We want a robotic lawn mower for ordinary family gardens, up to 500 m², all of it mown within a day. Our dealers lose sales because nobody wants to bury a boundary wire, so this one has to find its own way. Plan on 50,000 a year. It will sell for a bit under 1,000 euros, so I need the factory cost at about 350.

It should cut anywhere from 20 to 70 mm, set from the phone, and climb a 40% slope. People hate trimming edges by hand, so on one side at least it must cut to within 100 mm of its own flank. Keep it under 700 mm long, 500 wide and 330 high, so it fits through side passages and under garden benches. Keep it under 17.5 kg too, because people will carry it in one hand. It lives outside all season in sun and rain and gets hosed down, so the housing has to be IP66.

It has to work with the dock we already make. That charges 21.6 V packs, at 25.2 V and 3 A. Its two spring forks are 127 mm above the ground and 48 mm either side of centre, and they grip flat, level contacts 1 mm thick. Safety follows EN 50636-2-107. In practice the blades must stand still within two seconds when someone lifts the mower or hits the stop control, and it must notice when it runs into something ahead. How you make it and who supplies it is up to you.

**Design reasoning**

## What the lawn asks for

The design comes out at 15.65 kg, or 154 N, and I use that weight throughout.

- **Slope.** At 40% (21.8°) gravity pulls back with 154 × 0.371 = 57 N. Rolling drag at 0.1 adds 14 N. Two wheels of 110 mm radius then need 71 × 0.11 / 2 = 3.9 N m each.
- **Area.** A 220 mm cut at 0.69 m/s covers 0.22 × 0.69 × 3,600 = 546 m²/h before overlap and turns.
- **Carrying.** One hand lifts the whole mower, rounded up to 155 N on the handle.
- **Wheel shock.** Three times half the weight gives 230 N on one wheel.

## Where everything stands

Two driven wheels at the rear steer by their difference in speed, and two casters carry the nose. The cutting disc hangs between them, 160 mm ahead of the axle. It sits 25 mm right of centre, because the right side is the one that mows edges.

| Choice | Taken | Alternative | Why it loses |
|---|---|---|---|
| Wheel drive | direct hub motors | gear motors in the body | a turning shaft must pass each sealed wall; here only a fixed axle does |
| Nose | two casters, ±106 mm | one in the middle | halfway along, the support is 98 mm to each side instead of 151 |
| Cutter | one disc, six swinging blades | two discs | a second 730 g motor and its cost, for area that 500 m² doesn't need |
| Height | screw and two upright rods | swinging links | 80 mm links move the disc about 4 mm sideways over the travel |
| Sensors | turret on the right | turret in the middle | Ø236 leaves 31 mm beside it on the top cover, too little for a stop button |

A mast would see further, but the 330 mm height limit rules it out. The turret ends at 295 mm. It holds a solid-state LiDAR, a camera and a satellite antenna under open sky.

## Wheels that are their own motors

Each hub motor gives 4.5 N m rated and 8 N m peak, against the 3.9 needed. The shell and cover run on a 6901 and a 6002 bearing round a fixed C45 axle. The axle is 15 mm thick with an 8 mm bore for the lead.

The tub holds the axle twice: its end in a socket with a static O-ring, and its flats in a clamp. The wheel's middle is 46.6 mm outside the clamp's edge. There the shock gives 230 × 46.6 / 246 mm³ = 44 MPa. Even tripled by the notch where the flats end, that is under half the 300 MPa or so at which C45 yields.

Grip is tighter than torque. With two thirds of the weight on the drive wheels, the tyres need 71 / 95 = 0.75. That is why they carry 36 lugs, 11 mm high.

## Cutting, and moving the cut by 50 mm

The disc runs at 2,400 rpm. Its motor's rated 0.25 N m is then 0.25 × 251 = 63 W. Blades that swing back from a stone hit it with less than a rigid bar would.

The blade motor stands in a cup that slides on two 8 mm rods, and a bellows closes the opening in the tub. A 0.25 N m gear motor turns a Tr8 × 2 screw through 24 and 32 teeth. At 30% efficiency that lifts 2π × 0.33 × 0.3 / 0.002 = 310 N, against the 100 N I allow for weight, friction and bellows. The thread's lead angle is about 5°, under the 8° or so of friction between brass and steel, so it holds its height without current; creep under vibration is to be tested.

## Knowing that something is wrong

- **Collision.** The orange band slides back 7 mm against two springs (13 N rising to 27 N in all), and rubber buffers take the last 4 mm. Magnets and linear Hall sensors read the movement. The mower is to slow to 0.3 m/s near anything it sees; that control isn't in the model yet.
- **Lift.** Each caster stem drops 8 mm when unloaded, and its magnet leaves a Hall switch. Tilt and unloaded wheels reveal a lift at the handle.
- **Stop.** A 40 × 68 mm button works two Hall switches. Either one brakes all the motors electrically.

## Caster rods

One bent 7 mm stainless rod forms stem and axle. Half the mower's weight on one caster gives 77 × 47.5 / 33.7 mm³ = 109 MPa at the outer upper bend. The wheel shock of 230 N gives 324 MPa there, and annealed 304 yields at about 210, so the rod as drawn would bend. To do without a fork it must grow to 9 mm (153 MPa), with bushes and bearings to suit.

## One dry box

Sealing each board separately would multiply the seals, so a tub and lid enclose them. A 3 mm silicone cord is squeezed to 2.4 mm between them by 20 screws. A membrane vent lets the box breathe. The key board hangs in the same box, under the lid, and the battery has a pocket of its own behind a gasketed hatch.

The wheel leads come in through the hollow axles. Turret leads pass a 20 mm duct and end in a loop, so the lid can rise 150 mm while plugged in. The blade motor's lead has slack for its travel.

## Pieces at 50,000 a year

Moulds and dies pay at this volume. Cost decides the large hidden pieces: PP-GF30, with the dearer PA6-GF30 kept for the height drive, the cutting disc and its plate, the rims and the caster sockets.

| Pieces | Material | Process and what it asks |
|---|---|---|
| Shell, covers, bumper, turret column and head | ASA, for sunlight | injection moulded; about 3 mm walls, shut edges lean 3.2° |
| Turret cap, display lens, light ring | PC | injection moulded |
| Tub, lid, hatch, deck, braces, caster halves | PP-GF30 | injection moulded; 1° draft, ribs |
| Motor cup, bridge, disc, rims, caster sockets | PA6-GF30 | injection moulded; undrafted seats for pressed bushes |
| Drive tyres | TPU | moulded over the rim |
| Hub shells and covers, stator carriers | aluminium A380 | die-cast; bearing and stator seats turned |
| Heat sink, sensor tray | aluminium A380 | die-cast, tapped, painted |
| Axles | steel C45 | turned, milled, hardened, ground |
| Axle clamps | sintered steel | pressed; flat levels only |
| Caster and guide rods | stainless 304 | bent or cut from rod |
| Blades | stainless 420 | blanked, hardened, ground |

Motors, bearings, seals, lead screw, sensor modules and the 6S2P battery pack (21.6 V, 5.1 Ah) are bought.

## Building it and opening it again

Hub motors, casters, turret and lid are built as groups. The tub takes its boards, the height drive and then the wheel motors from the sides. The lid closes it, the shell follows, and casters, bumper, deck and disc go on from below.

The owner changes blades by taking off three screws and the anti-clogging plate, then one screw for each blade. The battery is behind six screws.

## Check against the brief

| Target | Verdict |
|---|---|
| 500 m² in a day | to be tested; at about 100 W, 110 Wh lasts 1.1 h, so some 300 m² a charge at half efficiency, and a charge takes about 1.7 h |
| 20 to 70 mm cut, set from the phone | range met; the height motor and the radios are there, setting by phone to be tested |
| 40% slope | torque met, 3.9 of 4.5 N m; grip to be tested |
| Within 100 mm of one flank | met on the right, 88 mm |
| 700 × 500 × 330 mm | met, 625 × 446 × 295 |
| Under 17.5 kg | met so far, 15.65 kg; that leaves 1.85 kg for the two wheel brakes and the thicker caster rods, to be checked once they are chosen |
| Carried in one hand | to be tested; a pull of 155 N on the handle while the mower is still level loads each of the two rear shell posts with 155 × 233 / 103 / 2 = 175 N |
| IP66, sun and rain | to be tested |
| Dock | contacts met: 1 mm thick at ±48 mm, 127 mm up; charge met: 6 cells × 4.2 V = 25.2 V, and 3 A is 0.6 C for the 21.6 V pack; the nose's fit in the dock's housing must be checked on its drawing |
| Blades still in two seconds | to be tested; about 0.0013 kg m² × 251 / 0.25 N m = 1.3 s, plus 0.16 s before hanging casters count as a lift; shorted phases brake less as the disc slows, so the run-down must be worked out from the motor's data |
| Notices a collision ahead | to be tested; stopping within 5 mm from 0.3 m/s takes 9 m/s², more than the tyres can grip, so the buffers must take part of it |
| EN 50636-2-107 | to be tested |
| No boundary wire | sensors provided; navigation to be tested |
| 350 euros | not costed; served by PP-GF30, a single disc and one small battery; bought parts, mouldings and assembly must be priced before release |

I accept these trade-offs, all but the first:

- There is no mechanical brake, so a mower that is switched off can creep down a slope. Before release, each drive wheel must get a brake that holds without current, so that the mower stays put on a 40% slope. The model still lacks these two brakes.
- The deck doesn't float, and at the lowest cut its skirts clear the ground by only 12 mm.
- On the left, 138 mm stays uncut beside a wall.
- The right flank has a fixed rubbing guard, so the bumper doesn't sense a knock there.

design.py (build123d, millimetres) builds the pieces and their assembly, and ends with product, the parts list, where each made piece names the folder of its shop programs. Its other words: bodies: what moves as one, the first standing still; joins: how the copies of a body hold; joints: a tree, each at 0 in the pose drawn; holds_by: the pair that keeps a setting, or hand, or load; lifted: off the floor for this move; stops: copies that meet at the end of a range; couples: gears, screws, belts and cables; rolls: how it runs on the floor; springs: their two ends; cables: drawn only; order: each copy with the way it comes from, and how far; show: about six seconds of the product at work; along: threaded on before the wire is fixed; slings: cloth or cord fast to two bodies; bends: pressed aside as the other moves; limbs: a latch, tab or flap that bends as part of its piece; yearly: how many are made in a year; spec: the ratings, loads, sizes and flows of such a product; drives: what moves each axis; unit: two parts of one bought reducer or screw. Part 1 of 5:

FILE: design.py
"""Robotic lawn mower with two hub motors, two casters, a six-blade disc and a sensor turret.
x runs forward from the rear axle, y to the mower's left, z up from the lawn."""
import functools
import math
from itertools import accumulate

from build123d import *


def pairs(*points):
    """Each point on the left side and on the right."""
    return [(x, side * y, *rest) for x, y, *rest in points for side in (1, -1)]


def whole(half):
    """A closed plan from its left half, which is listed from the tail to the nose."""
    return [*half, *[(x, -y) for x, y in reversed(half) if y]]


def oblong(x0, x1, y0, y1):
    return [(x0, y0), (x0, y1), (x1, y1), (x1, y0)]


def shifted(points, by):
    return [(x + by[0], y + by[1]) for x, y in points]


def circle_of(radius, count, first=0, centre=(0, 0)):
    turns = [math.radians(first + 360 * k / count) for k in range(count)]
    return [(centre[0] + radius * math.cos(t), centre[1] + radius * math.sin(t)) for t in turns]


# Axes
WHEEL_R, WHEEL_INNER, TREAD = 110, 173.5, 46
CUTTER = (160, -25)
CUT_HEIGHT, CUT_TRAVEL, CUT_R = 70, 50, 110
CUT_SET = 5  # the cutter stands this far under its highest cut
STEMS = pairs((382, 106))
CASTER_R, TRAIL = 40, 24
STEM_DROP, BUMP_TRAVEL, STOP_TURN = 8, 7, 5.5
TURRET, TURRET_R = (271, -94), 118

# Walls, and the bosses for thread-forming screws: outside, pilot, clearance
WALL, THIN, DRAFT = 3, 2.5, 1
SHUT_LEAN = 3.2  # of the edges and slots along which a mould's halves shut
COVE, THIN_COVE, RIB_COVE, LID_EDGE = WALL / 2, 1.2, 0.8, 4  # radii in hollow corners, at the roots of loaded ribs, and on the lid's edges
BOSS, PILOT, CLEAR = 8, 3.2, 4.4
SMALL_BOSS, SMALL_PILOT, SMALL_CLEAR = 6, 2.4, 3.3
POST, POST_BORE = 14, 9
LEAD_IN = 0.5
TIGHT, SNUG, SLIP, BOND = 0.1, 0.014, 0.1, 0.1  # on the diameter: pressed into plastic, pressed into metal, slid into plastic, and the gap for glue
RING_SEAT, RING_DEPTH = 7, 0.94  # of the O-ring 4 x 1.2 round each screw that passes a sealed wall
UP, CENTRE = Vector(0, 0, 1), [(0, 0)]

# Grey shell: left halves of its plans at foot, knee, shoulder crease and mouth, each on a level (height at x = 0, fall)
FOOT = [(-122, 0), (-120, 60), (-110, 108), (-82, 143), (-36, 168), (26, 188), (93, 204), (160, 212), (230, 213), (296, 211), (347, 206), (392, 196), (427, 174), (451, 145), (465, 112), (472, 60), (474, 0)]
KNEE = [(-105, 0), (-103, 56), (-95, 100), (-72, 132), (-30, 155), (29, 174), (94, 191), (160, 201), (230, 204), (295, 203), (346, 199), (390, 189), (424, 170), (447, 143), (461, 111), (468, 59), (470, 0)]
CREASE = [(-100, 0), (-98, 55), (-90, 98), (-68, 128), (-28, 151), (30, 171), (95, 188), (160, 198), (230, 201), (295, 200), (345, 196), (388, 185), (420, 165), (442, 139), (454, 108), (459, 58), (461, 0)]
MOUTH = [(-71, 0), (-69, 42), (-63, 72), (-49, 94), (-20, 111), (35, 131), (98, 146), (160, 154), (228, 157), (285, 155), (322, 151), (348, 142), (367, 128), (380, 109), (388, 84), (392, 45), (393, 0)]
FOOT_LEVEL, KNEE_LEVEL, CREASE_LEVEL, MOUTH_LEVEL = (60, 0), (234, 0.18), (259, 0.18), (281.5, 0.14)
HANDLE_LEVEL = (231.5, 0.227)  # underside of the handle
ARCH = [(20, 227), (48, 218), (73, 204), (99, 174), (116, 137), (123, 100), (128, 68)]
SKIRT_Z, NOSE_Z, SEAM_X, LIP = 68, 109, 208, 11
GATE_LAND = -104.65  # a small flat at the handle's lower edge
# The bay round the turret, and the side outlines (x, z) in which wing and nose end there, from the foot upward
BAY_R = 120.5
WING_END = [(211, 30), (210, 80), (208.5, 135), (203, 182), (188, 218), (167, 242), (140, 259), (105, 275)]
NOSE_END = [(333, 30), (334, 90), (335, 150), (337, 182), (345, 203), (364, 228)]
ROLL = [(-120, 0), (-193, 0), (-206, 4), (-217, 19)]  # y at the foot, and how far the outline has drawn back there
SLOT_W, SLOT_TOP = 144, 143
SHELL_POSTS = pairs((45, 163, 242), (148, 168, 234))  # x, y and the height at which post and boss meet
NOSE_POSTS = [*pairs((377, 160.5, 192), (436, 108, 172)), (257, 172, 216)]
GRIP_SCREWS, GRIP_SEAT, GRIP_END = pairs((-83, 42), (-53, 113)), 262, -22

# Top cover: left halves of its plans at the base and round the top
COVER_BASE = [(-42, 0), (-41, 48), (-35, 90), (-12, 120), (40, 136), (100, 146), (160, 151), (230, 153), (290, 151), (331, 146), (362, 129), (381, 100), (389, 55), (390.5, 0)]
COVER_EDGE = [(-10, 0), (-9, 42), (-3, 78), (16, 107), (52, 126), (104, 139), (160, 146), (230, 149), (288, 147), (326, 143), (356, 127), (374, 98), (383, 53), (385, 0)]
COVER_LEVEL, COVER_Z, COVER_BEVEL = (288.5, 0.13), 214.5, 9
PANEL_LINE = [(112, -160), (97, -100), (90, 0), (97, 100), (112, 160)]
COVER_POSTS = [*pairs((24, 78, 266)), (203, 19, 244), (250, 127, 238), (349, 62, 226)]
KEYS_Y, KEY_X, KEY_PITCH, KEY_L, KEY_W = 73, 318, 18, 11, 14
KEYS = [(KEY_X, KEYS_Y + KEY_PITCH * (k - 1.5)) for k in range(4)]
STOP_X, STOP_L, STOP_W, STOP_TOP = 229, 40, 68, 268
STOP_LEVEL = (STOP_TOP + 0.1 * (STOP_X - STOP_L / 2), 0.1)
STOP_FRAME, STOP_FRAME_Z = oblong(188, 258, KEYS_Y - 39, KEYS_Y + 39), 244.5  # ribs under the cover
STOP_PIVOT, STOP_PIN, STOP_LIP, CRADLES_Y = (197, 248.5), 5, 254, (KEYS_Y + 32, KEYS_Y - 32)  # the hinge (x, z) under the cover
STOP_MAGNETS, STOP_MAGNET_Z = [(243, KEYS_Y + side * 20) for side in (1, -1)], 241.5  # 9.3 over their switches, and 4.9 when pressed
CONSOLE_Z, STOP_SPRING, STOP_SPRING_L, SPIGOT_D = 236.2, (222, KEYS_Y), 26, 5.8
KEY_BOARD_Z, KEY_BOARD = 230, oblong(235, 333, KEYS_Y - 38, KEYS_Y + 38)
KEY_BOARD_SCREWS = [(x, KEYS_Y + side * 31) for x in (260, 301) for side in (1, -1)]
BOARD_T, KEYPAD_Z, KEYPAD_WALL = 1.6, 241, 1.8

# Rear cover: side profiles at distances from the middle
FENDER = {
    0: [(-129, 67), (-134, 95), (-139, 126), (-136, 150), (-129, 174), (-116, 195), (-98, 204), (-70, 208), (-40, 211), (0, 213)],
    143: [(-126, 67), (-131, 95), (-135, 125), (-132, 151), (-124, 176), (-108, 197), (-89, 211), (-64, 220), (-35, 224), (0, 226)],
    168: [(-123, 67), (-127, 95), (-131, 123), (-128, 151), (-119, 176), (-104, 198), (-85, 213), (-61, 223), (-33, 227), (0, 229)],
    222: [(-116, 67), (-119, 95), (-121, 120), (-118, 150), (-108, 175), (-94, 194), (-77, 208), (-56, 219), (-30, 226), (0, 229)],
}
FENDER_HALF, FENDER_Z, FENDER_CREASE = 220, 67, 143
FENDER_NOTCH = whole([(-45, 0), (-44, 50), (-38, 93), (-14, 124), (20, 136)])
FIELD = [(-175, 60), (-128, 122), (128, 122), (175, 60)]  # the sunken field (y, z) that carries the grooves
GROOVE_FIELDS = [[(-167, 60), (-122, 113), (-72, 113), (-72, 60)], oblong(-57, 57, 60, 113), [(72, 60), (72, 113), (122, 113), (167, 60)]]
GROOVE_PITCH, GROOVE_W, GROOVE_LEAN = 9, 4.5, 35
FENDER_SCREWS = pairs((-86, 126.5), (-72, 138))

# Bumper: left half of its plan, the heights of its top and crease, and the width of its flange
BUMPER = [(0, 0), (5, 110), (50, 195), (120, 219), (190, 222), (265, 223), (326, 220), (374, 213), (410, 198), (438, 176), (460, 150), (475, 114), (483, 60), (485.5, 0)]
BUMPER_TOP, BUMPER_CREASE, BUMPER_FLANGE = 108.5, 87, 21
BUMPER_RIGHT, BUMPER_LEFT, STRIP_TAIL = 338.5, 329, 177.5
BUMPER_SPAN = [(BUMPER_RIGHT + 56, -260), (BUMPER_RIGHT, -204), (BUMPER_RIGHT, 0), (BUMPER_LEFT, 0), (BUMPER_LEFT, 260), (520, 260), (520, -260)]
STRIP_SPAN = oblong(STRIP_TAIL, BUMPER_LEFT - 3, 150, 260)
BUMPER_POSTS, STRIP_POSTS, STRIP_LINK = pairs((358, 166), (424, 131)), [(238, 164), (296, 164)], (337, 186)
GUIDE_POSTS = BUMPER_POSTS + STRIP_POSTS
SOLE_W, SOLE_Z, SOLE_SCREWS = 26, SKIRT_Z + 2.5, pairs((374, 198.5), (448, 141), (466, 78))
BUMPER_SPRINGS, BUMPER_MAGNETS, BUFFERS = pairs((440, 44, 100.5)), pairs((440, 24, 111.5)), pairs((434, 74, 111))  # the middles of their rear ends
BUMPER_MAGNET, BUFFER = (10, 5), (12, 10)  # diameter and length; the rubber buffers take up the last 4 of the stroke
FLOOR_EDGE, FINGER = 431, 3  # the bumper's tongues end their stroke on the edge of the tub's floor; its fingers, so thick, bear on the springs
BUMPER_SPRING_L, SPRING_D, GUIDE_D = 20, 8, 7
MAGNET_D, MAGNET_H = 6, 3

# Chassis tub: plan at the rim, and the heights of its floors' outer faces
TUB, TUB_CORNER, RIM_Z, FLANGE = whole([(-112, 100), (-86, 150), (360, 150), (408, 132), (432, 85)]), 22, 165, 5
BAY_Z, FLOOR_Z, FRONT_Z, BAY_HALF = 70, 131, 106, 117
KEEL = [(5, BAY_Z - 10), (5, BAY_Z), (40, FLOOR_Z), (278, FLOOR_Z), (282, FRONT_Z), (480, FRONT_Z), (480, BAY_Z - 10)]  # what the floor leaves free (x, z)
SIDE_RIBS, FLOOR_FIELD, FLOOR_BOSS = (62, 74, 86, 112, 180, 192, 204, 276, 338), oblong(82, 238, -100, 117), (97, 101)  # ribs on the flanks, and a rim and a boss under the floor
LID_SCREWS = pairs((-108, 128), (-60, 159.5), (18, 159.5), (100, 159.5), (216, 159.5), (320, 159.5), (398, 146), (441, 82))
LID_TOP_SCREWS = [(-120.5, 0), *pairs((-120.5, 66)), (440.5, 0)]  # these go in from above
LID_GUIDES = [*pairs((-109, 35), (60, 147), (250, 147), (429, 55))]
CORD, GROOVE_DEPTH = 3, 2.4
POCKET, POCKET_Z = oblong(-95, -23, -82, 82), 116  # battery bay
BATTERY, BATTERY_AT, BATTERY_LEAD, BATTERY_PLUG_Z = (70, 146, 42), (-59, -8), (-59, 70), 80
HATCH, HATCH_Z = whole([(-115, 40), (-112, 108), (-8, 109), (-3, 20)]), 68.8
HATCH_SCREWS = [*pairs((-100, 98), (-16, 98)), (-102.5, 0), (-12, 0)]
HATCH_GASKET, SINK_GASKET, BATTERY_PAD = (0.4, 3.6), (54, 86), (20, 50, 6)
HATCH_RIBS = [24 * (k - 3.5) for k in range(8)]
MAIN_BOARD, MAIN_BOARD_Z = oblong(-100, 2, -112, 62), 137
MAIN_BOARD_SCREWS = [(x, y) for x in (-89, -29) for y in (-68.5, -11, 54)]
CLAMP_Y, CLAMP_SIZE, CLAMP_HOLES, CLAMP_BOLTS = 138, (60, 23.8, 9.9), [(x, y) for x in (-24, 24) for y in (-6, 6)], [(-12.5, 0), (12.5, 0)]
AXLE_RING_Y = CLAMP_Y - 14  # the O-ring in the mouth of the socket that takes the axle's end
CLAMP_SCREWS = pairs(*shifted(CLAMP_HOLES, (0, CLAMP_Y)))
AXLE_COVER_SCREWS = pairs((-47, 137), (47, 137))
BRACE_POSTS, BRACE_TAIL, BRACE_ENDS = pairs((131, 160), (165, 160)), 124, (204, 173)  # the left brace reaches further forward
GUARD_POSTS, GUARD_BRACE = [(x, -y) for x, y in STRIP_POSTS], oblong(226, 310, -220, -151)
GROMMET_HOLE, VENT_HOLE = 16, 12  # a lead's plugs pass the first; its grommet, which it carries, follows them
SINK, SINK_AT, SINK_Z, SINK_FINS, SINK_PITCH = oblong(-30, 30, -68, 68), (317, -20), 105, 10, 12
SINK_SCREWS, SINK_COLLAR, SINK_WINDOW = [(x, y) for x in (-20, 20) for y in (-36, 36)], 6.5, oblong(-17, 17, -17, 17)
COMPUTER, COMPUTER_Z, COMPUTER_SCREWS = oblong(-29, 31, -58, 62), 119, [(x, y) for x in (-22, 24) for y in (-51, 55)]
PAD_Z = COMPUTER_Z - 4.7
SOCKET_R, SOCKET_SCREWS, TOWER_Z = 32, circle_of(24, 3), 150
PANEL = whole([(360, 52), (402, 57), (419, 86), (430.5, 86)])
PANEL_SCREWS = pairs((367, 44), (421, 60), (422, 78))
PORT_Z, PORT_X, CONTACT_Y = 127, 450, 48
PORT_SCREWS, PORT_STRUTS, PORT_EARS_X = [(40, 150), (-40, 150)], [(24, PORT_Z), (-24, PORT_Z)], PORT_X - 2  # (y, z)
CONTACT, CONTACT_CORNERS = whole([(-11, 3), (-5, 3), (-5, 7.04), (0, 7.04), (0, 13), (12, 13)]), [2, -0.8, 1, 0, 1, 3, 3, 1, 0, 1, -0.8, 2]
CONTACT_EYE, CONTACT_EYE_D = (-8, 0), 2
FRONT_WALL = 432 - (RIM_Z - PORT_Z) * math.tan(math.radians(DRAFT))
# Hall boards: the sensor's place, the height of the board and the turn of the board
HALL_BOARD, HALL_HOLES = oblong(-36, 4, -6, 6), [(-22, 0), (-11, 0)]  # about the sensor; a screw and a pin
LIFT_HALLS = [(x, y, TOWER_Z + WALL + 0.5, 0) for x, y in STEMS]  # 6.9 over the magnet, and 14.9 when the caster hangs
BUMP_HALLS = [(423.5, y, FRONT_Z + 11, 0) for _, y, _ in BUMPER_MAGNETS]
# Height drive, about the cutter's axis
RODS, ROD_D, ROD_L, LEAD_SCREW, HEIGHT_MOTOR = pairs((-40, 56)), 8, 113.5, (-68, 0), (-96, 0)
BRIDGE_LEGS, BRIDGE_Z, CUP_TOP, CUFF_R, CUFF_H = pairs((-100, 36), (-60, 72)), 240, 210, 47, 6
CUFF_COVE = 0.8  # at the roots of the bellows' seats; its cuffs are bevelled to clear it
ROD_SEAT_Z, GEAR_Z, GEAR_W, GEAR_HUB = CUP_TOP - 15 - CUT_TRAVEL, BRIDGE_Z + 6.5, 6, 2
HOME_HALL = (118, -45, BRIDGE_Z + 8, -90)
# Lid: plans of its raised middle and of the hoods over the height drive and the blade motor's lead
LID_Z, PLATEAU_Z, HOOD_Z, LEAD_HOOD_Z = 180, 214, BRIDGE_Z + 21, 239
PLATEAU = whole([(-38, 70), (-4, 124), (60, 140), (340, 140), (372, 100)])
LID_TAIL, LID_TAIL_LEVEL = whole([(-106, 90), (-84, 128), (40, 128)]), (206, -0.11)
HOOD, LEAD_HOOD = oblong(42, 146, -113, 66), [(120, -66), (120, 62), (190, 62), (190, 5), (142, -66)]
TRAY_Z, TRAY_POSTS, DUCT, DUCT_D = 219.5, [(-64, -22), (60, -22), (-35, 80), (40, 85)], (20, 40), 20  # about the turret's axis
LID_POSTS = COVER_POSTS + [(*p, TRAY_Z) for p in shifted(TRAY_POSTS, TURRET)]
DUCT_GASKET, DUCT_GAP = 2, 1.4  # closed-cell foam, free and squeezed between collar and tray
COLUMN_SCREWS, COLUMN_STEP, COLUMN_CREASE = [circle_of(102, 1, angle)[0] for angle in (221, 319)], 186, 202
CONSOLE, VENT = oblong(176, 339, KEYS_Y - 44, KEYS_Y + 44), (10, 0)  # the key board lies dry under the console

# Turret, about its axis
HEAD_Z, ROOF_Z, CORNER_Z, CAP_EDGE_Z, CAP_Z, CAP_FLAT_R = 222.4, 277, 281.5, 284.5, 295, 66
HEAD_SCREWS, CAP_SCREWS = [circle_of(103, 1, angle)[0] for angle in (88, 165, 240, 315)], circle_of(103.5, 12, 7.5)
DIAL_R, RING_R, DIAL_FLOOR, CAP_SEAL_R = 50, 57, 287, 110
RING_GROOVE, LENS_GROOVE = (1.5, 1.2), (1.3, 0.6)  # width and depth, under the outer edges of light ring and lens: room for glue and their gates' vestiges
RING_LEAD = (-53.5, 0)  # where the lead of the LEDs goes down
BEZEL = oblong(-47, 114.5, 226, 273)  # outline (y, z) of the sensor bezel
REBATE, REBATE_Z, REBATE_DEPTH = oblong(-44, 111.5, 227.2, 271), 225.2, 4.5  # the opening behind it
BEZEL_RIB = oblong(-40, 110, 227.8, 229.8)
TRAY_CORD, TRAY_CORD_Z, TRAY_RIM = 2.5, 222.5, 4.5  # the cord lies on this ledge, round a rim that stands so far inside the head's skin
TRAY_LIP, TRAY_LIP_Z, TRAY_LIP_T, TRAY_LIP_LEAN = (10, 70), 224.2, 1.6, 15  # ends, top, root and lead-in of the lips that keep the head's flat sides on the cord
SCOOP = [(121, 225.5), (115.3, 229), (110.5, 260), (110.5, 264), (121, 274.5), (160, 274.5), (160, 225.5)]  # x, z
LIDAR_AT, LIDAR_WINDOW, LIDAR_X = (60.5, 244), (73, 28), 110  # centre (y, z), size of the window, x of its glass
CAMERA_AT, CAMERA_WINDOW, CAMERA_X = (-10, 249), (30, 14), 109.5
PANE_GAP = 0.3  # round each glass, for its glue and for the bezel's shrinking in the cold
LIDAR_EYES = [(-25, 6), (0, 9), (25, 6)]  # y and radius of the three optics
SOUND_SLOTS, SOUND_PITCH, SOUND_Z = 16, 5, 268
RAIN_PINS = [(97, 104), (104, 97)]
AERIALS_AT = [(42, 243), (82, 266)]  # (x, z) of the radios' antennas, inside the head's flat side
SENSOR_Z, LIDAR_SCREWS, CAMERA_SCREWS = 232, [(62, 40), (62, 70)], [(74, -10), (88, -31)]
ANTENNA_AT, ANTENNA_HOLES = (-4, -57), [(-36, 0), (36, 0)]  # the antenna lies beside the display, under open sky
SPEAKER_AT, SPEAKER_Z = (-63, -62), 226.5  # it sounds down the column, which is open below
ANTENNA_SCREWS, SENSOR_THREAD, TRAY_THREAD, SINK_THREAD = shifted(ANTENNA_HOLES, ANTENNA_AT), 6.5, 8.5, 6
COLUMN_Z, GUARD_Z, GUARD_SEAT, GUARD_TOP, GUARD_HALF, GUARD_R = 62, 57.5, 60.2, 117.5, 59.5, 128.3
GUARD_SCREWS, GUARD_GROOVES = circle_of(105, 1, 248) + circle_of(105, 1, 270) + circle_of(105, 1, 292), [66 + 7.8 * k for k in range(5)]

# Drive wheel, along its own axis: z runs outward from the tread's inner face
TEETH, ROOT_R, BEAD_R, TOOTH_ROOT, TOOTH_TIP, LUG, NOTCH = 36, 99, 94.2, 10.5, 3.6, 29, (10.5, 16.5)
WEB_Z, COVER_FACE, HUB_CAP_R, HUB_CAP_Z = 35.8, 48, 27, 49.5
STAR_ARM = [(74.5, 15), (74.5, -2), (47, -2)]
WHEEL_SCREWS, WHEEL_COVER_SCREWS, CAP_HOOKS, TYRE_KEYS = circle_of(19.5, 5), circle_of(82, 5, 42), (36, 180, 324), range(6, 360, 72)
# Hub motor
STATOR_R, STATOR_BORE, STATOR_Z, STATOR_L, ROTOR_R, STATOR_SLOTS = 62, 76, 7, 18, 69, 27
HUB_JOINT, HUB_BOLTS, HUB_LUG, HUB_REGISTER, HUB_SEAL_D = 2, circle_of(77.5, 6), 4.8, ROTOR_R - 0.03, 26
AXLE_D, AXLE_END, AXLE_FLATS, AXLE_BORE, JOURNAL_D = 15, -60, 12, 8, 12
FLATS_Z, WHEEL_THREAD = CLAMP_Y - WHEEL_INNER, 8.5
WHEEL_LEAD = 4.5  # three cores of 1.3 for the phases and five of 0.8 for the Hall sensors, in a sheath of 0.5
LEAD_BEND, LEAD_BEND_AT = 3 * WHEEL_LEAD, (12.3, 1.8)  # radius and centre (r, z) of the lead's bend out of the axle
SEAL_Z, INNER_BEARING_Z, COLLAR, OUTER_BEARING_Z, LEAD_SLOT = -9, -1, (19, 8, 18.2), 28, (6, 13.25, 9.5)
WAVE_WASHER, BORE_END, CARRIER_WEB, LEAD_TIE = 0.8, 17, 19, (4.5, 29)  # the washer's working height, and where the tie passes the carrier's web
AXLE_SHOULDER = OUTER_BEARING_Z - WAVE_WASHER
CARRIER_END = AXLE_SHOULDER - 0.5
BEARINGS = {6002: (15, 20.4, 32, 9), 6901: (12, 15.8, 24, 6), 607: (7, 10.8, 19, 6)}  # bore, inner ring, outside, width
INNER_SEAT_R, OUTER_SEAT_R = ((BEARINGS[number][2] - SNUG) / 2 for number in (6002, 6901))
# Caster, about its stem
ROD, ROD_BEND, ROD_REACH, ROD_ELBOW, STEM_TOP = 7, 10.5, 41, 88, TOWER_Z - 1.2 - MAGNET_H
CASTER_HALF, CASTER_BEAD, CASTER_RIBS, CASTER_BEARING_Z = 18, 35, 30, 10.5
SPACER_D, SPACER_WALL, STEM_PIN_Z, PIN_D = 18, 1.5, -4, 2
SOCKET_TOP, STEM_BUSH, CASTER_PIN_Y = STEM_TOP - 8 - STEM_DROP - 1.5, (ROD, 8, 1.5, 0.2), -CASTER_BEARING_Z - 7.3
STEM_BUSH_TIGHT = 0.15  # the press takes half of the plastic bushes' play, and the stem stays free to drop

# Cutter, about its axis, at the highest cut
DECK, DECK_Z, DECK_FOOT, DECK_STEP, DECK_ENDS = whole([(-100, 96), (-8, 133), (130, 133)]), 100, 62, 86, (-82, 93, 114)
SHROUD_Z, SKI, ROOF_RIBS = 78, 12, (-92, -60, 60, 92)  # foot of the ring round the disc, and length of the skirts' raised ends
DECK_RIBS, DECK_LUGS, DECK_SCREWS = [-56 + 15.6 * k for k in range(10)], (-109, -83, 83, 109), circle_of(35.5, 4)
DISC_R, DISC_Z, DISH_Z, BLADE_PIVOT, BLADES = 96, CUT_HEIGHT + 1.2, 78, 84, 6
BLADE_L, BLADE_W, BLADE_T, BLADE_HOLE, BLADE_BEVEL = 35, 18, 0.6, 6, 20
BLADE_SCREW = [(0, -3.7), (4, -3.7), (4.5, -3.2), (4.5, -1.5), (2.8, -1.5), (2.8, 0), (1.55, 0), (1.55, 1), (2, 1), (2, 5.6), (1.6, 6), (0, 6)]  # r, z
PIVOTS, HUB_SCREWS, PLATE_SCREWS = circle_of(BLADE_PIVOT, BLADES), circle_of(18, 3), circle_of(77, 3, 90)
CUP_R, CUP_FLOOR, MOTOR_R, MOTOR_L, MOTOR_SCREWS = 43, DECK_Z + WALL, 28.5, 56, circle_of(19, 4, 45)
CUP_ARMS = whole([(-81, 13), (-47, 66), (-32, 65), (-12, 42)])
NUT_SCREWS, HOME_MAGNET, HOME_MAGNET_Z = [(LEAD_SCREW[0], y) for y in (8, -8)], (HOME_HALL[0] - CUTTER[0], HOME_HALL[1] - CUTTER[1]), BRIDGE_Z + 1
BRIDGE = whole([(-109, 42), (-65, 81), (-31, 66)])
HEIGHT_MOTOR_SCREWS = [(HEIGHT_MOTOR[0], y) for y in (8.5, -8.5)]
MODULE, PINION_TEETH, WHEEL_TEETH, LEAD = 1, 24, 32, 2
PINION_SHAFT, SCREW_SHAFT = (4, 3.5), (5, 4.3)  # diameter, and size over the flat
GUIDE_BUSH_D, GUIDE_BUSH_L = 11, 8
GUIDE_BUSHES = (ROD_SEAT_Z + CUT_TRAVEL, BRIDGE_Z - 1 - GUIDE_BUSH_L)
HUB_TOP, HUB_SEAT, HUB_RECESS, FOLDS = 92, DISH_Z + 3.5, 12.5, 4  # the end screw's washer bears on the seat

# Boards: where their plugs stand
MAIN_PLUGS = {"battery": (-59, 55), "thermistor": (-47, 58), "charge": (-82, 39), "left wheel": (-7, 24), "right wheel": (-7, -93), "blade": (-7, -44), "height": (-5, 3), "keys": (-94, 34), "computer": (-94, -56),
              "left lift": (-94, 17), "left bump": (-94, 3), "home": (-94, -24), "right bump": (-94, -38), "right lift": (-94, -92)}
COMPUTER_PLUGS = {"main": (1, -52), "lidar": (-23, -28), "camera": (-23, -6), "display": (-23, 18), "antenna": (-22, 38), "speaker": (25, -12), "rain": (25, 12), "4G": (7, 7), "Wi-Fi": (7, 0)}
KEY_PLUG, HALL_PLUG = (274, KEYS_Y), (-31.5, 0)

# Bought parts
TAPPING_HEADS, PAN_HEADS = {3.9: (7.4, 3.24), 2.9: (5.5, 2.41)}, {4: (8, 3.1), 3: (5.6, 2.4), 2.5: (5, 2.1)}
SPINDLE_D, SHAFT_D, SHAFT_FLAT, SHAFT_END, SHAFT_THREAD = 10, 8, 7.4, HUB_SEAT + 0.5, 11
NUT_FLANGE, NUT_Z, POWER_LEAD = 3.5, CUP_TOP - WALL, 6.5
SPRING_WIRE = 0.8
LIDAR_BODY, CAMERA_BODY = (68, 104.5, 74, 30), (80, 103, 32, 26)  # back, front, width, height; the bezel lifts past the lenses


def leaning(height):
    """How far an edge along which a mould shuts moves sideways over that height."""
    return height * math.tan(math.radians(SHUT_LEAN))


def mix(a, b, share):
    return [mix(p, q, share) for p, q in zip(a, b)] if isinstance(a, (list, tuple)) else a + (b - a) * share


def moved_in(points, inset):
    """The corners of a clockwise polygon whose sides have moved inward."""
    corners = [Vector(p) for p in points]
    normals = [(b - a).cross(UP).normalized() for a, b in zip(corners, corners[1:] + corners[:1])]
    moved = [p + (m + n) * (inset / (1 + m.dot(n))) for p, m, n in zip(corners, normals[-1:] + normals, normals)]
    return [(p.X, p.Y) for p in moved]


def outline(points, radius=0, inset=0):
    """A clockwise polygon as a face; radius is one for all corners or one for each, negative in a hollow corner."""
    corners = moved_in(points, inset)
    radii = radius if isinstance(radius, (list, tuple)) else [radius] * len(points)
    with BuildSketch() as sketch:
        Polygon(*corners[::-1], align=None)
        for corner, r in zip(corners, radii):
            if r:
                fillet(sketch.vertices().sort_by_distance((*corner, 0))[0], max(r - inset if r > 0 else inset - r, 0.8))
    return sketch.face()


def block(points, radius, z0, z1, inset=0, draft=DRAFT):
    """A rounded polygon at z0 that narrows by its draft on the way to z1."""
    face = Pos(0, 0, z0) * outline(points, radius, inset)
    face = face if (face.normal_at().Z > 0) == (z1 > z0) else -face
    way = UP * (z1 - z0)
    return Solid.extrude_taper(face, way, draft) if draft else Solid.extrude(face, way)


def peg(at, root, tip, d, draft=0.5):
    """An upright boss or core pin: d across at its tip, wider at its root."""
    length, seat = abs(tip - root), Plane((*at[:2], root), z_dir=(0, 0, tip - root))
    flare = length * math.tan(math.radians(draft))
    return Solid.make_cone(d / 2 + flare, d / 2, length, seat) if draft else Solid.make_cylinder(d / 2, length, seat)


def pilot(at, mouth, end, d=PILOT):
    """The cored hole of a thread-forming screw: d across at its mouth."""
    return peg(at, mouth, end, d - 2 * abs(end - mouth) * math.tan(math.radians(0.5)))


def rib(a, b, root, tip, thick=1.6, draft=0.5):
    """An upright rib from a to b: thick at its tip, thicker at its root."""
    way = Vector(b[:2]) - Vector(a[:2])
    half = thick / 2 + abs(tip - root) * math.tan(math.radians(draft))
    place = Pos(*a[:2]) * Rot(0, 0, math.degrees(math.atan2(way.Y, way.X)))
    return place * block(oblong(0, way.length, -half, half), 0, root, tip, draft=draft)


def across(points, y0, y1, radius=0, inset=0):
    """A clockwise side profile (x, z), drawn out from y0 to y1."""
    return Solid.extrude(Plane.XZ.offset(-y0) * outline(points, radius, inset), (0, y1 - y0, 0))


def facing(points, x0, x1, radius=0, inset=0, draft=0):
    """A clockwise front outline (y, z) at x0, drawn out to x1."""
    return Plane.YZ * block(points, radius, x0, x1, inset, draft)


def turned(points, at=(0, 0), start=0, sweep=360):
    """A profile (r, z) turned about the upright through at."""
    face = Face(Wire.make_polygon([(r, 0, z) for r, z in points]))
    return Pos(*at) * Rot(0, 0, start) * Solid.revolve(face, sweep, Axis.Z)


def over(level, drop=0, reach=600):
    """All that lies over a level (height at x = 0, fall per mm forward)."""
    height, fall = level
    return across([(-reach, height - drop + fall * reach), (-reach, reach), (reach, reach), (reach, height - drop - fall * reach)], -reach, reach)


def ring(half, level, inset, like):
    """A smooth closed plan on a level, in four quarters; like spaces its points, so that the rings of one loft match."""
    points, guide = [Vector(p) for p in whole(half)], [Vector(p) for p in whole(like)]
    run = [0, *accumulate((b - a).length / 1000 for a, b in zip(guide, guide[1:] + guide[:1]))]
    ways = [(p - a).normalized() + (b - p).normalized() for a, p, b in zip(points[-1:] + points, points, points[1:] + points[:1])]
    points = [p + way.cross(UP).normalized() * inset for p, way in zip(points, ways)]
    points = [Vector(p.X, p.Y, level[0] - level[1] * p.X) for p in points]
    loop = Edge.make_spline(points, periodic=True, parameters=run).geom_adaptor()
    nose, flank = len(half) - 1, len(half) // 2
    stations = [0, flank, nose, 2 * nose - flank, 2 * nose]
    tangents = [Vector(loop.DN(run[k], 1)) for k in stations]
    tangents = {k: (own + Vector(-twin.X, twin.Y, -twin.Z)) / 2 for k, own, twin in zip(stations, tangents, tangents[::-1])}  # the same left and right
    return Wire([Edge.make_spline((points + points[:1])[a:b + 1], [tangents[a], tangents[b]], parameters=run[a:b + 1], scale=False) for a, b in zip(stations, stations[1:])])


def banded(*bands):
    """A solid from bands of skin, each lofted through two or three rings; a band starts on the last ring of the one before."""
    skin = [face for rings in bands for face in Shell.make_loft(rings).faces()]
    return Solid(Shell([Face(bands[0][0]), *skin, Face(bands[-1][-1])])).fix()


def sharp_edges(solid, hollow=True):
    """The edges at which a solid's faces meet in a hollow corner, or else in one that stands out."""
    meeting = {}
    for face in solid.faces():
        for edge in face.edges():
            meeting.setdefault(edge, []).append(face)
    normals = {edge: [face.normal_at(edge @ 0.5) for face in faces] for edge, faces in meeting.items() if len(faces) == 2}
    return ShapeList(edge for edge, (a, b) in normals.items() if a.get_angle(b) > 20 and solid.is_inside(edge @ 0.5 + (a - b) * 0.1) == hollow)


def on_level(edges, *heights):
    """Those of the edges that lie flat at one of the heights."""
    return ShapeList(edge for edge in edges for z in heights if all(abs((edge @ k).Z - z) < 0.01 for k in (0, 0.5, 1)))


def eased(solid, radius, mouth):
    """A solid with all its edges rounded, but for those of its open side at that height."""
    return solid.fillet(radius, [edge for edge in sharp_edges(solid, hollow=False) if not on_level([edge], mouth)])


def coved(solid, radius=COVE):
    return solid.fillet(radius, sharp_edges(solid))


def rooted(solid, z, radius=RIB_COVE):
    """A rib, post or collar that stands on that level or hangs from it, with its root rounded."""
    floor = block(oblong(-600, 600, -600, 600), 0, z, z + math.copysign(2 * WALL, z - solid.center().Z), draft=0)
    return coved(solid + floor, radius) - floor


def add_bosses(places, root, tip, depth, small=False, within=None):
    """Adds screw bosses to the open part; the pilot runs depth into the tip."""
    outside, bore = (SMALL_BOSS, SMALL_PILOT) if small else (BOSS, PILOT)
    bosses = [peg(p, root, tip, outside) for p in places]
    add([b & within for b in bosses] if within else bosses)
    add([pilot(p, tip, tip + math.copysign(depth, root - tip), bore) for p in places], mode=Mode.SUBTRACT)


def add_blind_bosses(places, face, top, outside=BOSS):
    """Adds closed bosses that stand on a floor; the screw comes up through the floor's outer face."""
    add([peg(p, face + 1, top, outside) for p in places])
    add([pilot(p, face, top - 2) for p in places], mode=Mode.SUBTRACT)


def add_posts(places, root, tip):
    """Adds hollow posts to the open part: a screw goes up each from the root and out through the tip."""
    way = math.copysign(1, tip - root)
    add([peg(p, root, tip, POST, 0.6) for p in places])
    add([peg(p, root - way, tip - way * WALL, POST_BORE, 0.6) for p in places], mode=Mode.SUBTRACT)
    cut_holes(places, tip - way * (WALL + 1), tip + way, CLEAR)


def cut_holes(places, z0, z1, d):
    add([peg(p, z0, z1, d, 0) for p in places], mode=Mode.SUBTRACT)


def cut_lead_ins(places, mouth, way, d, size=LEAD_IN):
    """Chamfers the mouths of bores that run up (way 1) or down (-1) from there."""
    add([Solid.make_cone(d / 2 + size, d / 2 - size, 2 * size, Plane((*p[:2], mouth), z_dir=(0, 0, way))) for p in places], mode=Mode.SUBTRACT)


def cut_seats(places, mouth, end, d):
    """Plain bores with a lead-in, for what is pressed or slid in."""
    cut_holes(places, mouth, end, d)
    cut_lead_ins(places, mouth, math.copysign(1, end - mouth), d)


def cut_bush_seats(places, mouth, end, d, tight=TIGHT):
    """Eight-sided seats without draft, whose flats grip pressed bushes and bearings."""
    corner = (d - tight) / 2 / math.cos(math.pi / 8)
    add([block(circle_of(corner, 8, 22.5, p)[::-1], 0, mouth, end, draft=0) for p in places], mode=Mode.SUBTRACT)
    cut_lead_ins(places, mouth, math.copysign(1, end - mouth), d + 0.6)


def cut_ring_seats(places, face, way):
    """Recesses for the screws' O-rings, which run up (way 1) or down (-1) from a face."""
    cut_holes(places, face, face + way * RING_DEPTH, RING_SEAT)


@functools.cache
def shell_loft(depth=0):
    """The grey body before anything is cut from it, depth under its skin."""
    flank = [(FOOT, FOOT_LEVEL, 1, 0.5), (KNEE, KNEE_LEVEL, 1, 0.1)]
    shoulder = [(mix(KNEE, CREASE, 0.35), mix(KNEE_LEVEL, CREASE_LEVEL, 0.55), 0.97, 0.25), (CREASE, CREASE_LEVEL, 0.85, 0.55)]
    slope = [(mix(CREASE, MOUTH, f), mix(CREASE_LEVEL, MOUTH_LEVEL, rise), inward, down)
             for f, rise, inward, down in ((0.05, 0.085, 0.72, 0.7), (0.13, 0.18, 0.62, 0.78), (0.62, 0.7, 0.52, 0.86), (1.1, 1.06, 0.35, 0.94))]
    rings = [ring(plan, (z - down * depth, fall), inward * depth, CREASE) for plan, (z, fall), inward, down in flank + shoulder + slope]
    return banded(rings[:2], rings[1:4], rings[3:6], rings[5:])


def rolled_end(side_outline, side, depth):
    """What is cut away in front of the wing (side 1) or behind the nose (side -1); toward the flank the edge rolls over."""
    points, rings = [Vector(p) for p in side_outline], []
    run = [0, *accumulate((b - a).length / 300 for a, b in zip(points, points[1:]))]
    backs = [UP.cross(b - a).normalized() * side for a, b in zip(points[:1] + points, points[1:] + points[-1:])]
    far = TURRET[0] + 10 * side
    for y, back in ROLL:
        flat = [p + way * (back * (0.8 + 0.2 * side) * (1 - depth / 16) + depth) for p, way in zip(points, backs)]
        flat += [Vector(far, flat[-1].Y + 5), Vector(far, flat[0].Y - 5)]
        *curve, top, foot = (Vector(p.X, y + 0.6 * depth + 0.09 * (p.Y - SKIRT_Z), p.Y) for p in flat)
        rings.append(Wire([Edge.make_spline(curve, parameters=run), *Wire.make_polygon([curve[-1], top, foot, curve[0]], close=False).edges()]))
    return banded(rings[:2], rings[1:])


def shell_mouth(depth=0):
    return Solid.make_loft([ring(MOUTH, (MOUTH_LEVEL[0] + rise, MOUTH_LEVEL[1]), -depth - rise / 20, CREASE) for rise in (-20, 10)], ruled=True)


def less_bay(body, depth):
    return body - rolled_end(WING_END, 1, depth) - rolled_end(NOSE_END, -1, depth) - peg(TURRET, 300, 30, 2 * (BAY_R + depth - 1.5), 0.6)


@functools.cache
def shell_body(depth=0):
    """The grey body less turret bay and mouth."""
    return less_bay(shell_loft(depth), depth) - shell_mouth(depth)


def shell_room():
    """The grey body's hollow, rounded where the mouth's lip hangs from the skin."""
    mouth = shell_mouth(WALL)
    room = shell_loft(WALL) - mouth
    root = [edge for edge in sharp_edges(room, hollow=False) if edge.distance_to(mouth) < 0.01]
    return less_bay(room.fillet(THIN_COVE, root), WALL)


def under_shell(rise=0):
    """All that lies under the lower edge of the top shell: handle, wheel arches and wings."""
    tail = (-200, HANDLE_LEVEL[0] + 200 * HANDLE_LEVEL[1])
    with BuildSketch(Plane.XZ.offset(-300)) as side:
        with BuildLine():
            Spline(*ARCH, tangents=((1, -HANDLE_LEVEL[1]), (0.15, -1)))
            Polyline(ARCH[-1], (600, SKIRT_Z), (600, -50), (tail[0], -50), tail, ARCH[0])
        make_face()
    return Pos(rise / 2, 0, rise) * Solid.extrude(side.sketch.face(), (0, -600, 0))


def slot_outline(z0, z1, inset=0):
    """The charging slot (y, z) between two heights; it widens downward."""
    foot, top = (SLOT_W / 2 - inset + leaning(PORT_Z - z) for z in (z0, z1))
    return [(-foot, z0), (-top, z1), (top, z1), (foot, z0)]


def slot_notch(grow=0):
    return facing(slot_outline(90, SLOT_TOP, -0.3), 450, 560, [0, 8, 8, 0], -grow)


@functools.cache
def hollow_shell():
    """The skin with a lip along its edges; the wing's end wall runs on to the turret."""
    end_wall = rolled_end(WING_END, 1, WALL + 0.8) & block(oblong(130, 230, -230, -145), 0, 40, 290, draft=0)
    return shell_body() - shell_room() - (shell_loft(LIP) - end_wall)


def add_shell_bosses(posts, skin):
    """Adds bosses that hang from the skin down to the posts that carry it."""
    for x, y, z in posts:
        reach = min(p.Z for p, _ in skin.find_intersection_points(Axis((x, y, z), UP)) if p.Z > z) - z
        add_bosses([(x, y)], z + 40, z, reach - 2, within=skin)


def make_top_shell():
    """Handle, side rails and the wings in front of the wheels."""
    with BuildPart() as part:
        add(hollow_shell())
        add(under_shell(), mode=Mode.SUBTRACT)
        add(block([(SEAM_X, 0), (SEAM_X, 300), (600, 300), (600, -300), (TURRET[0], -300), (TURRET[0], 0)], 0, 0, 300, draft=0), mode=Mode.SUBTRACT)
        add(facing(oblong(-50, 50, 245, 265), GATE_LAND, GATE_LAND - 5), mode=Mode.SUBTRACT)
        add_shell_bosses(SHELL_POSTS + [(*p, GRIP_SEAT) for p in GRIP_SCREWS], shell_loft(WALL / 2))
    return part.part


def make_nose_cover():
    with BuildPart() as part:
        add(hollow_shell())
        add(block([(SEAM_X + 0.4, 0), (SEAM_X + 0.4, 300), (600, 300), (600, -300), (TURRET[0], -300), (TURRET[0], 0)], 0, NOSE_Z, 300, draft=0), mode=Mode.INTERSECT)
        add(slot_notch(), mode=Mode.SUBTRACT)
        add_shell_bosses(NOSE_POSTS, shell_loft(WALL / 2))
    return part.part


def grip_opening(grow=0):
    """The hand's room in front of the grip; it widens downward."""
    return Solid.make_loft([ring(MOUTH, (MOUTH_LEVEL[0] - drop, MOUTH_LEVEL[1]), -grow - (drop - 9) / 12, CREASE) for drop in (60, 0)], ruled=True)


def make_handle_grip():
    """Closes the handle from below."""
    kept = over(HANDLE_LEVEL, -0.3) & facing(oblong(-300, 300, 0, 400), -200, GRIP_END)
    with BuildPart() as part:
        add(shell_loft(WALL + 0.4) & (over(HANDLE_LEVEL) - over(HANDLE_LEVEL, -THIN)))
        add(grip_opening(THIN) & shell_loft(LIP + 0.3))
        add(grip_opening(), mode=Mode.SUBTRACT)
        add(kept, mode=Mode.INTERSECT)
        fillet(sharp_edges(part.part), THIN_COVE)
        add_posts(GRIP_SCREWS, 235, GRIP_SEAT)
        add(kept, mode=Mode.INTERSECT)
        fillet(sharp_edges(part.part).filter_by(GeomType.ELLIPSE), RIB_COVE)
    return part.part


@functools.cache
def cover_body(depth=0):
    """The dark island inside the shell's mouth, depth under its skin."""
    top, fall = COVER_LEVEL
    rows = [(COVER_BASE, (COVER_Z - 1 - depth, 0), depth), (COVER_EDGE, (top - COVER_BEVEL - depth / 3, fall), depth),
            (COVER_EDGE, (top - 3.6 - 0.7 * depth, fall), 3.6 + 0.7 * depth), (COVER_EDGE, (top - depth, fall), 9 + depth / 3)]
    rings = [ring(*row, COVER_EDGE) for row in rows]
    return banded(rings[:2], rings[1:])


def turret_plan(inset=0):
    """The head seen from above, about its axis: a circle with one square corner."""
    radius = TURRET_R - inset
    with BuildSketch() as plan:
        Circle(radius)
        Rectangle(radius, radius, align=Align.MIN)
        fillet(plan.vertices().sort_by_distance((radius, radius, 0))[0], max(7 - inset, 1.5))
    return plan.face()


def turret_block(inset, z0, z1, draft=0.5):
    """The head's plan at z0, narrowing on the way to z1."""
    face = Pos(0, 0, z0) * turret_plan(inset)
    return Solid.extrude_taper(face if z1 > z0 else -face, UP * (z1 - z0), draft) if draft else Solid.extrude(face, UP * (z1 - z0))


def turret_opening(grow=0):
    return Pos(*TURRET) * turret_block(-1.3 - grow, 280, 200)


def stop_outline(inset, z0, z1, draft=DRAFT):
    return block(oblong(STOP_X - STOP_L / 2, STOP_X + STOP_L / 2, KEYS_Y - STOP_W / 2, KEYS_Y + STOP_W / 2), 8, z0, z1, inset, draft)


def key_outline(at, inset, z0, z1, draft=DRAFT):
    return block(shifted(oblong(-KEY_L / 2, KEY_L / 2, -KEY_W / 2, KEY_W / 2), at), 2.5, z0, z1, inset, draft)


def keypad_outline(inset, z0, z1, draft=DRAFT):
    return block(oblong(KEY_X - 10, KEY_X + 10, KEYS_Y - 2 * KEY_PITCH - 1.5, KEYS_Y + 2 * KEY_PITCH + 1.5), 4, z0, z1, inset, draft)

def make_top_cover():
    skin = cover_body(WALL / 2)
    with BuildPart() as part:
        add(cover_body())
        add(cover_body(WALL), mode=Mode.SUBTRACT)
        with BuildSketch(Plane.XY.offset(COVER_Z)):  # the front of the top lies a shallow step lower
            with BuildLine():
                Spline(*PANEL_LINE)
                Polyline(PANEL_LINE[-1], (420, PANEL_LINE[-1][1]), (420, PANEL_LINE[0][1]), PANEL_LINE[0])
            make_face()
        add(extrude(amount=90, mode=Mode.PRIVATE) & over(COVER_LEVEL, 0.5), mode=Mode.SUBTRACT)
        add(block(oblong(STOP_X - 26, KEY_X + 12, KEYS_Y - 40, KEYS_Y + 40), 9, COVER_Z, 300, draft=0) & over(COVER_LEVEL, 1.1), mode=Mode.SUBTRACT)
        # The stop button's window, the pad that its lip rests against, and the ribs that close its cradles
        x, z = STOP_PIVOT
        add([rib((STOP_LIP - 1.5, KEYS_Y - 20), (STOP_LIP - 1.5, KEYS_Y + 20), 260, z + WALL, 2) & skin, *[rib((x - 5, y), (x + 5, y), 270, z + STOP_PIN / 2, 2) & skin for y in CRADLES_Y]])
        add((stop_outline(-3.6, COVER_Z + 30, 275, 2) & over(COVER_LEVEL, 2)) - over(COVER_LEVEL, -3))  # the raised rim round the button
        add(stop_outline(-0.9, z, 275, 0), mode=Mode.SUBTRACT)
        # A frame of ribs leads the spring's force to the two nearest screws
        frame = block(STOP_FRAME, 4, 270, STOP_FRAME_Z, draft=0.5) - block(STOP_FRAME, 4, STOP_FRAME_Z - 1, 270, 1.6, 0.5)
        add([shape & skin for shape in (frame, *[rib(p, (p[0], KEYS_Y + math.copysign(38, p[1] - KEYS_Y)), 270, STOP_FRAME_Z, 1.4) for p in COVER_POSTS[2:4]])])
        # Collar that keeps the keypad in its groove, and the keys' windows
        add((keypad_outline(-0.2, 255, KEYPAD_Z) - keypad_outline(1.6, KEYPAD_Z - 1, 255)) & skin)
        add([key_outline(p, -0.3, KEYPAD_Z, 260, 0) for p in KEYS], mode=Mode.SUBTRACT)
        add([peg(p, p[2] + 40, p[2], BOSS + 1) & skin for p in COVER_POSTS])  # wide enough to cover the O-rings
        add_shell_bosses(COVER_POSTS, skin)
        add(turret_opening(), mode=Mode.SUBTRACT)
        add(over((COVER_Z, 0)), mode=Mode.INTERSECT)
    return part.part


def make_stop_button():
    """Swings about two pins behind it, against a spring; each of its magnets comes down over a Hall switch."""
    x, z = STOP_PIVOT
    half, seat = CRADLES_Y[0] - KEYS_Y, CONSOLE_Z + STOP_SPRING_L

    def dome(depth):
        return stop_outline(depth, z - depth, 280) - over(STOP_LEVEL, depth)
    with BuildPart() as part:
        add(dome(0))
        fillet(part.faces().sort_by(Axis.Z)[-1].edges(), 3.5)
        add([block(oblong(x - 3.5, STOP_X, KEYS_Y - half + 2.2, KEYS_Y + half - 2.2), 2, z, z + WALL), block(oblong(STOP_X, STOP_LIP, KEYS_Y - 22, KEYS_Y + 22), 2, z, z + WALL)])  # tongue and lip
        fillet(on_level(sharp_edges(part.part), z + WALL), THIN_COVE)
        add(Solid.make_cylinder(STOP_PIN / 2, 2 * half + 6, Plane((x, KEYS_Y - half - 3, z), z_dir=(0, 1, 0))))
        add(eased(dome(THIN), THIN_COVE, z - THIN), mode=Mode.SUBTRACT)
        add([peg(STOP_SPRING, 270, seat, SPRING_D + 2) & dome(2), peg(STOP_SPRING, seat + 1, seat - 5, SPIGOT_D)])
        add([peg(p, STOP_TOP - 5.2, STOP_MAGNET_Z, 9) for p in STOP_MAGNETS])
        add([peg(STOP_SPRING, seat - 5, seat + 1.5, 3), *[peg(p, STOP_MAGNET_Z, STOP_TOP - 7, 4.6) for p in STOP_MAGNETS]], mode=Mode.SUBTRACT)
        cut_holes(STOP_MAGNETS, STOP_MAGNET_Z, STOP_MAGNET_Z + MAGNET_H, MAGNET_D + BOND)
    return part.part


def make_keypad():
    """Four keys on one silicone hood, each with a plunger over its switch; its skirt seals in a groove of the lid."""
    with BuildPart() as part:
        add(keypad_outline(0, CONSOLE_Z, KEYPAD_Z))
        add([key_outline(p, 0, KEYPAD_Z - 1, 260) - over(COVER_LEVEL, -0.8) for p in KEYS])
        add(keypad_outline(KEYPAD_WALL, CONSOLE_Z, KEYPAD_Z - 1), mode=Mode.SUBTRACT)
        add([key_outline(p, 1.6, KEYPAD_Z - 2, KEYPAD_Z + 4) for p in KEYS], mode=Mode.SUBTRACT)
        add([peg(p, KEYPAD_Z + 4.5, KEY_BOARD_Z + BOARD_T + 5.3, 3.5) for p in KEYS])
    return part.part


@functools.cache
def fender_body(depth=0):
    """All that lies in front of the rear cover's skin, from depth under it."""
    def section(y):
        points = [Vector(p) for p in FENDER[abs(y)]]
        points = [points[0] + (points[0] - points[1]) * 0.4, *points[1:-1], points[-1] + (points[-1] - points[-2]) * 0.3]
        inward = [(b - a).cross(UP).normalized() for a, b in zip(points[:1] + points, points[1:] + points[-1:])]
        curve = [Vector(p.X, y + math.copysign(depth, y) * (abs(y) > FENDER_HALF), p.Y) for p in (p + n * depth for p, n in zip(points, inward))]
        guide = [Vector(p) for p in FENDER[FENDER_CREASE]]
        run = [0, *accumulate((b - a).length / 300 for a, b in zip(guide, guide[1:]))]
        closing = Wire.make_polygon([curve[-1], Vector(40 + depth, curve[0].Y, 40 - depth), curve[0]], close=False)
        return Wire([Edge.make_spline(curve, parameters=run), *closing.edges()])
    left = sorted(FENDER)[1:]
    rings = [section(y) for y in (*[-y for y in left[::-1]], 0, *left)]
    return banded(rings[:3], rings[2:5], rings[4:])


def fender_outline(inset=0):
    return facing(oblong(-FENDER_HALF - 0.5, FENDER_HALF + 0.5, FENDER_Z - 0.3, 280), -170, 0, [14, 0, 0, 14], inset, 0.5)


def make_rear_cover():
    """Tail panel and mudguards in one."""
    lean = math.tan(math.radians(GROOVE_LEAN)) * 60
    with BuildSketch(Plane.YZ.offset(-160)) as grooves:
        for y in range(-207, 170, GROOVE_PITCH):
            Polygon((-y, 58), (-y - lean, 118), (-y - lean - GROOVE_W, 118), (-y - GROOVE_W, 58), align=None)
        add([outline(field) for field in GROOVE_FIELDS], mode=Mode.INTERSECT)
    with BuildPart() as part:
        add(fender_body())
        add(fender_body(WALL + 0.4), mode=Mode.SUBTRACT)
        add(fender_outline(), mode=Mode.INTERSECT)
        add(block(FENDER_NOTCH, 0, 195, 240, draft=0), mode=Mode.SUBTRACT)
        for side in (1, -1):  # tabs under the tub, each on a gusset
            tab = facing(oblong(*sorted((side * 120.5, side * 147)), FLOOR_Z - 3.8, FLOOR_Z + 0.3), -140, -65, draft=0.5)
            gusset = facing(oblong(*sorted((side * 143, side * 146)), 88, FLOOR_Z - 1), -140, -70, draft=0.5) & over((FLOOR_Z + 30, -0.5))
            add(coved(tab + gusset, RIB_COVE) & fender_body(2.6))
        cut_holes(FENDER_SCREWS, FLOOR_Z - 4, FLOOR_Z + 1, CLEAR)
        cut_holes(FENDER_SCREWS, FLOOR_Z - 5, FLOOR_Z - WALL, 8)
        add(facing(FIELD, -160, -100, [0, 25, 25, 0]) - fender_body(0.6), mode=Mode.SUBTRACT)
        add(extrude(grooves.sketch.faces().filter_by(lambda f: f.area > 15), 60, mode=Mode.PRIVATE) - fender_body(1.7), mode=Mode.SUBTRACT)
    return part.part


def bumper_loft(*rows):
    """A body over the bumper's plan, through rows of (distance in from the plan, z)."""
    rings = [ring(BUMPER, (z, 0), inset, BUMPER) for inset, z in rows]
    return banded(*zip(rings, rings[1:]))


def within_band(grow=0, top=115):
    """All that lies inside the band's flange and end walls."""
    return bumper_loft(*[(BUMPER_FLANGE - grow - leaning(BUMPER_TOP - z), z) for z in (58, top)])


def bumper_band(span):
    """The orange band, cut off by the plan span and closed by a wall at each end."""
    outside = bumper_loft((2, SKIRT_Z), (0, BUMPER_CREASE), (0.5, 103), (8.5, BUMPER_TOP)) & block(span, 0, 60, 120, draft=0.5)
    room = eased(bumper_loft((3.6, 60), (4.3, 101), (10.5, BUMPER_TOP - WALL)), COVE, 60) & block(span, 0, 55, 120, THIN, 0.5)
    return outside - room - within_band()


def eye(post):
    """The middle of the slot in which the band slides on a post."""
    return Vector(post[0] + (BUMP_TRAVEL + 0.6) / 2, post[1])


def eye_plates(posts, ways):
    """Slotted plates round the posts, each with an arm that reaches along its way to the band."""
    slot = (GUIDE_D + BUMP_TRAVEL + 0.6, GUIDE_D + 1.6)
    with BuildSketch() as plates:
        for post, way in zip(posts, ways):
            with Locations(eye(post) + way):
                SlotCenterPoint((0, 0), way, 16)
        with Locations([eye(post) for post in posts]):
            SlotOverall(slot[0] + 6, slot[1] + 7)
            SlotOverall(*slot, mode=Mode.SUBTRACT)
    return plates.sketch


def make_bumper():
    """Slides back on four posts, against two springs and then two rubber buffers; the slots are wide enough for it to slew when a corner is struck."""
    flange, tongue = BUMPER_TOP - WALL, FLOOR_EDGE + BUMP_TRAVEL
    ways = [Vector(0, y).normalized() * 19 if x < 400 else Vector(11, math.copysign(5.5, y)) for x, y in BUMPER_POSTS]
    inside = bumper_loft((2.5, 90), (2.5, 101), (10, flange + 1.5))
    with BuildPart() as part:
        add(bumper_band(BUMPER_SPAN))
        with BuildSketch(Plane.XY.offset(flange)):
            add(eye_plates(BUMPER_POSTS, ways))
            with Locations([(tongue, (a[1] + b[1]) / 2) for a, b in zip(BUMPER_MAGNETS, BUMPER_SPRINGS)]):
                Rectangle(40, 38, align=(Align.MIN, Align.CENTER))
            with Locations([(x + BUFFER[1] + 1, y) for x, y, _ in BUFFERS]):
                Rectangle(30, 18, align=(Align.MIN, Align.CENTER))
            with Locations(Vector(STRIP_LINK) + (0, 9)):
                SlotCenterToCenter(18, 12, rotation=90)
        add(extrude(amount=WALL, mode=Mode.PRIVATE) & bumper_loft((10, 100), (12, 115)))
        ribs = [(eye(post) + side * 3.5 * way.cross(UP).normalized() + way.normalized() * 10.5, way.normalized()) for post, way in zip(BUMPER_POSTS, ways) for side in (1, -1)]
        ribs += [(Vector(x + back, y + side * 4), Vector(1, 0)) for places, back in ((BUMPER_MAGNETS, 0), (BUFFERS, BUFFER[1] + 1)) for x, y, _ in places for side in (1, -1)]
        add([rib(tuple(p), tuple(p + way * 50), flange + 1, flange - 8) & inside for p, way in ribs])
        add_bosses(SOLE_SCREWS, flange + 1, SOLE_Z + THIN, 12, small=True)
        add(peg(STRIP_LINK, flange + 1, flange + 10, SMALL_BOSS))
        add(pilot(STRIP_LINK, flange, flange + 8, SMALL_PILOT), mode=Mode.SUBTRACT)
        for x, y, z in BUFFERS:  # a wall that carries the buffer, with a gusset behind it
            back = x + BUFFER[1] + WALL
            add([block(oblong(back - WALL, back, y - 7, y + 7), 0, flange + 1, end, -0.03, 0.5) for end in (z + 6.5, z - 7.5)])
            add(rib((back - 1, y), (back + 11, y), flange + 1, z + 6, 2) - across([(back - 2, z + 7.1), (back + 12, z + 7.1), (back + 12, z - 4.1)], y - 3, y + 3))
        for x, y, z in BUMPER_MAGNETS:  # a cradle that takes the magnet from above
            half = (BUMPER_MAGNET[0] + BOND) / 2
            add(block(oblong(x - 1.5, x + BUMPER_MAGNET[1] + 1.7, y - half - 1.7, y + half + 1.7), 0, flange + 1, z, draft=0.5))
            add(facing(oblong(y - half, y + half, z - half, z + 2 * half), x - BOND / 2, x + BUMPER_MAGNET[1] + BOND / 2, [half - 0.02, 0, 0, half - 0.02]), mode=Mode.SUBTRACT)
        for x, y, z in BUMPER_SPRINGS:  # a finger that bears on the spring's end; its bevel leads it in
            seat = x + BUMPER_SPRING_L
            add((rib((seat - 0.05, y), (seat + 30, y), flange + 1, z - 7, FINGER) & inside) - across([(seat - 1, z - 8.5), (seat - 1, z - 2.5), (seat + 3, z - 8.5)], y - 3, y + 3))
    return part.part


def make_bumper_sole():
    """Closes the bumper from below."""
    with BuildPart() as part:
        add(bumper_loft((4.2, SOLE_Z), (4.3, SOLE_Z + THIN)) & block(BUMPER_SPAN, 0, 60, 120, THIN + 0.4, 0.5))
        add(bumper_loft((SOLE_W + 0.4, 60), (SOLE_W, 80)), mode=Mode.SUBTRACT)
        cut_holes(SOLE_SCREWS, SOLE_Z, SOLE_Z + THIN, SMALL_CLEAR)
    return part.part


def strip_lug(z0, z1, inset=0):
    """Reaches forward under the bumper's end."""
    way = Vector(-13.5, 6.5)
    with BuildSketch(Plane.XY.offset(z0)) as lug:
        with Locations(Vector(STRIP_LINK) + way):
            SlotCenterPoint((0, 0), way, 12 - 2 * inset)
    return Solid.extrude(lug.sketch.face(), UP * (z1 - z0))


def beside_wing(grow=0, top=120):
    """Where the left wing stands inside the strip's tail."""
    spread = leaning(BUMPER_TOP - 60) + grow
    return block(oblong(140, SEAM_X + 1.1 + BUMP_TRAVEL, 150, 213.8), 0, 60, top, -spread, SHUT_LEAN)


def make_side_strip():
    """Carries the bumper's line on along the left flank; it is screwed to the bumper, and slides with it on two posts."""
    flange = BUMPER_TOP - WALL
    with BuildPart() as part:
        add(bumper_band(STRIP_SPAN))
        add(beside_wing(), mode=Mode.SUBTRACT)
        with BuildSketch(Plane.XY.offset(flange)):
            add(eye_plates(STRIP_POSTS, [Vector(0, 18)] * len(STRIP_POSTS)))
        add(extrude(amount=WALL, mode=Mode.PRIVATE) & bumper_loft((10, 100), (12, 115)))
        add(strip_lug(flange - WALL, flange))
        cut_holes([STRIP_LINK], flange - WALL, flange, SMALL_CLEAR)
    return part.part


def tub_body(depth=0):
    """The tub's outside, or what lies depth inside it."""
    body = block(TUB, TUB_CORNER, RIM_Z, BAY_Z + depth, depth) - across(KEEL, -200, 200, [0, 0, 8, 5, 0, 0, 0], -depth)
    for y0, y1 in ((BAY_HALF - 1, 220), (-220, 1 - BAY_HALF)):
        body -= block(oblong(-160, 60, y0, y1), 0, BAY_Z - 5, FLOOR_Z + depth, -depth)
    body -= block(POCKET, 6, BAY_Z - 1, POCKET_Z + depth, -depth)
    return body.cut(*[peg(p, FRONT_Z - 1, TOWER_Z + depth, 27 + 2 * depth, DRAFT) for p in STEMS])
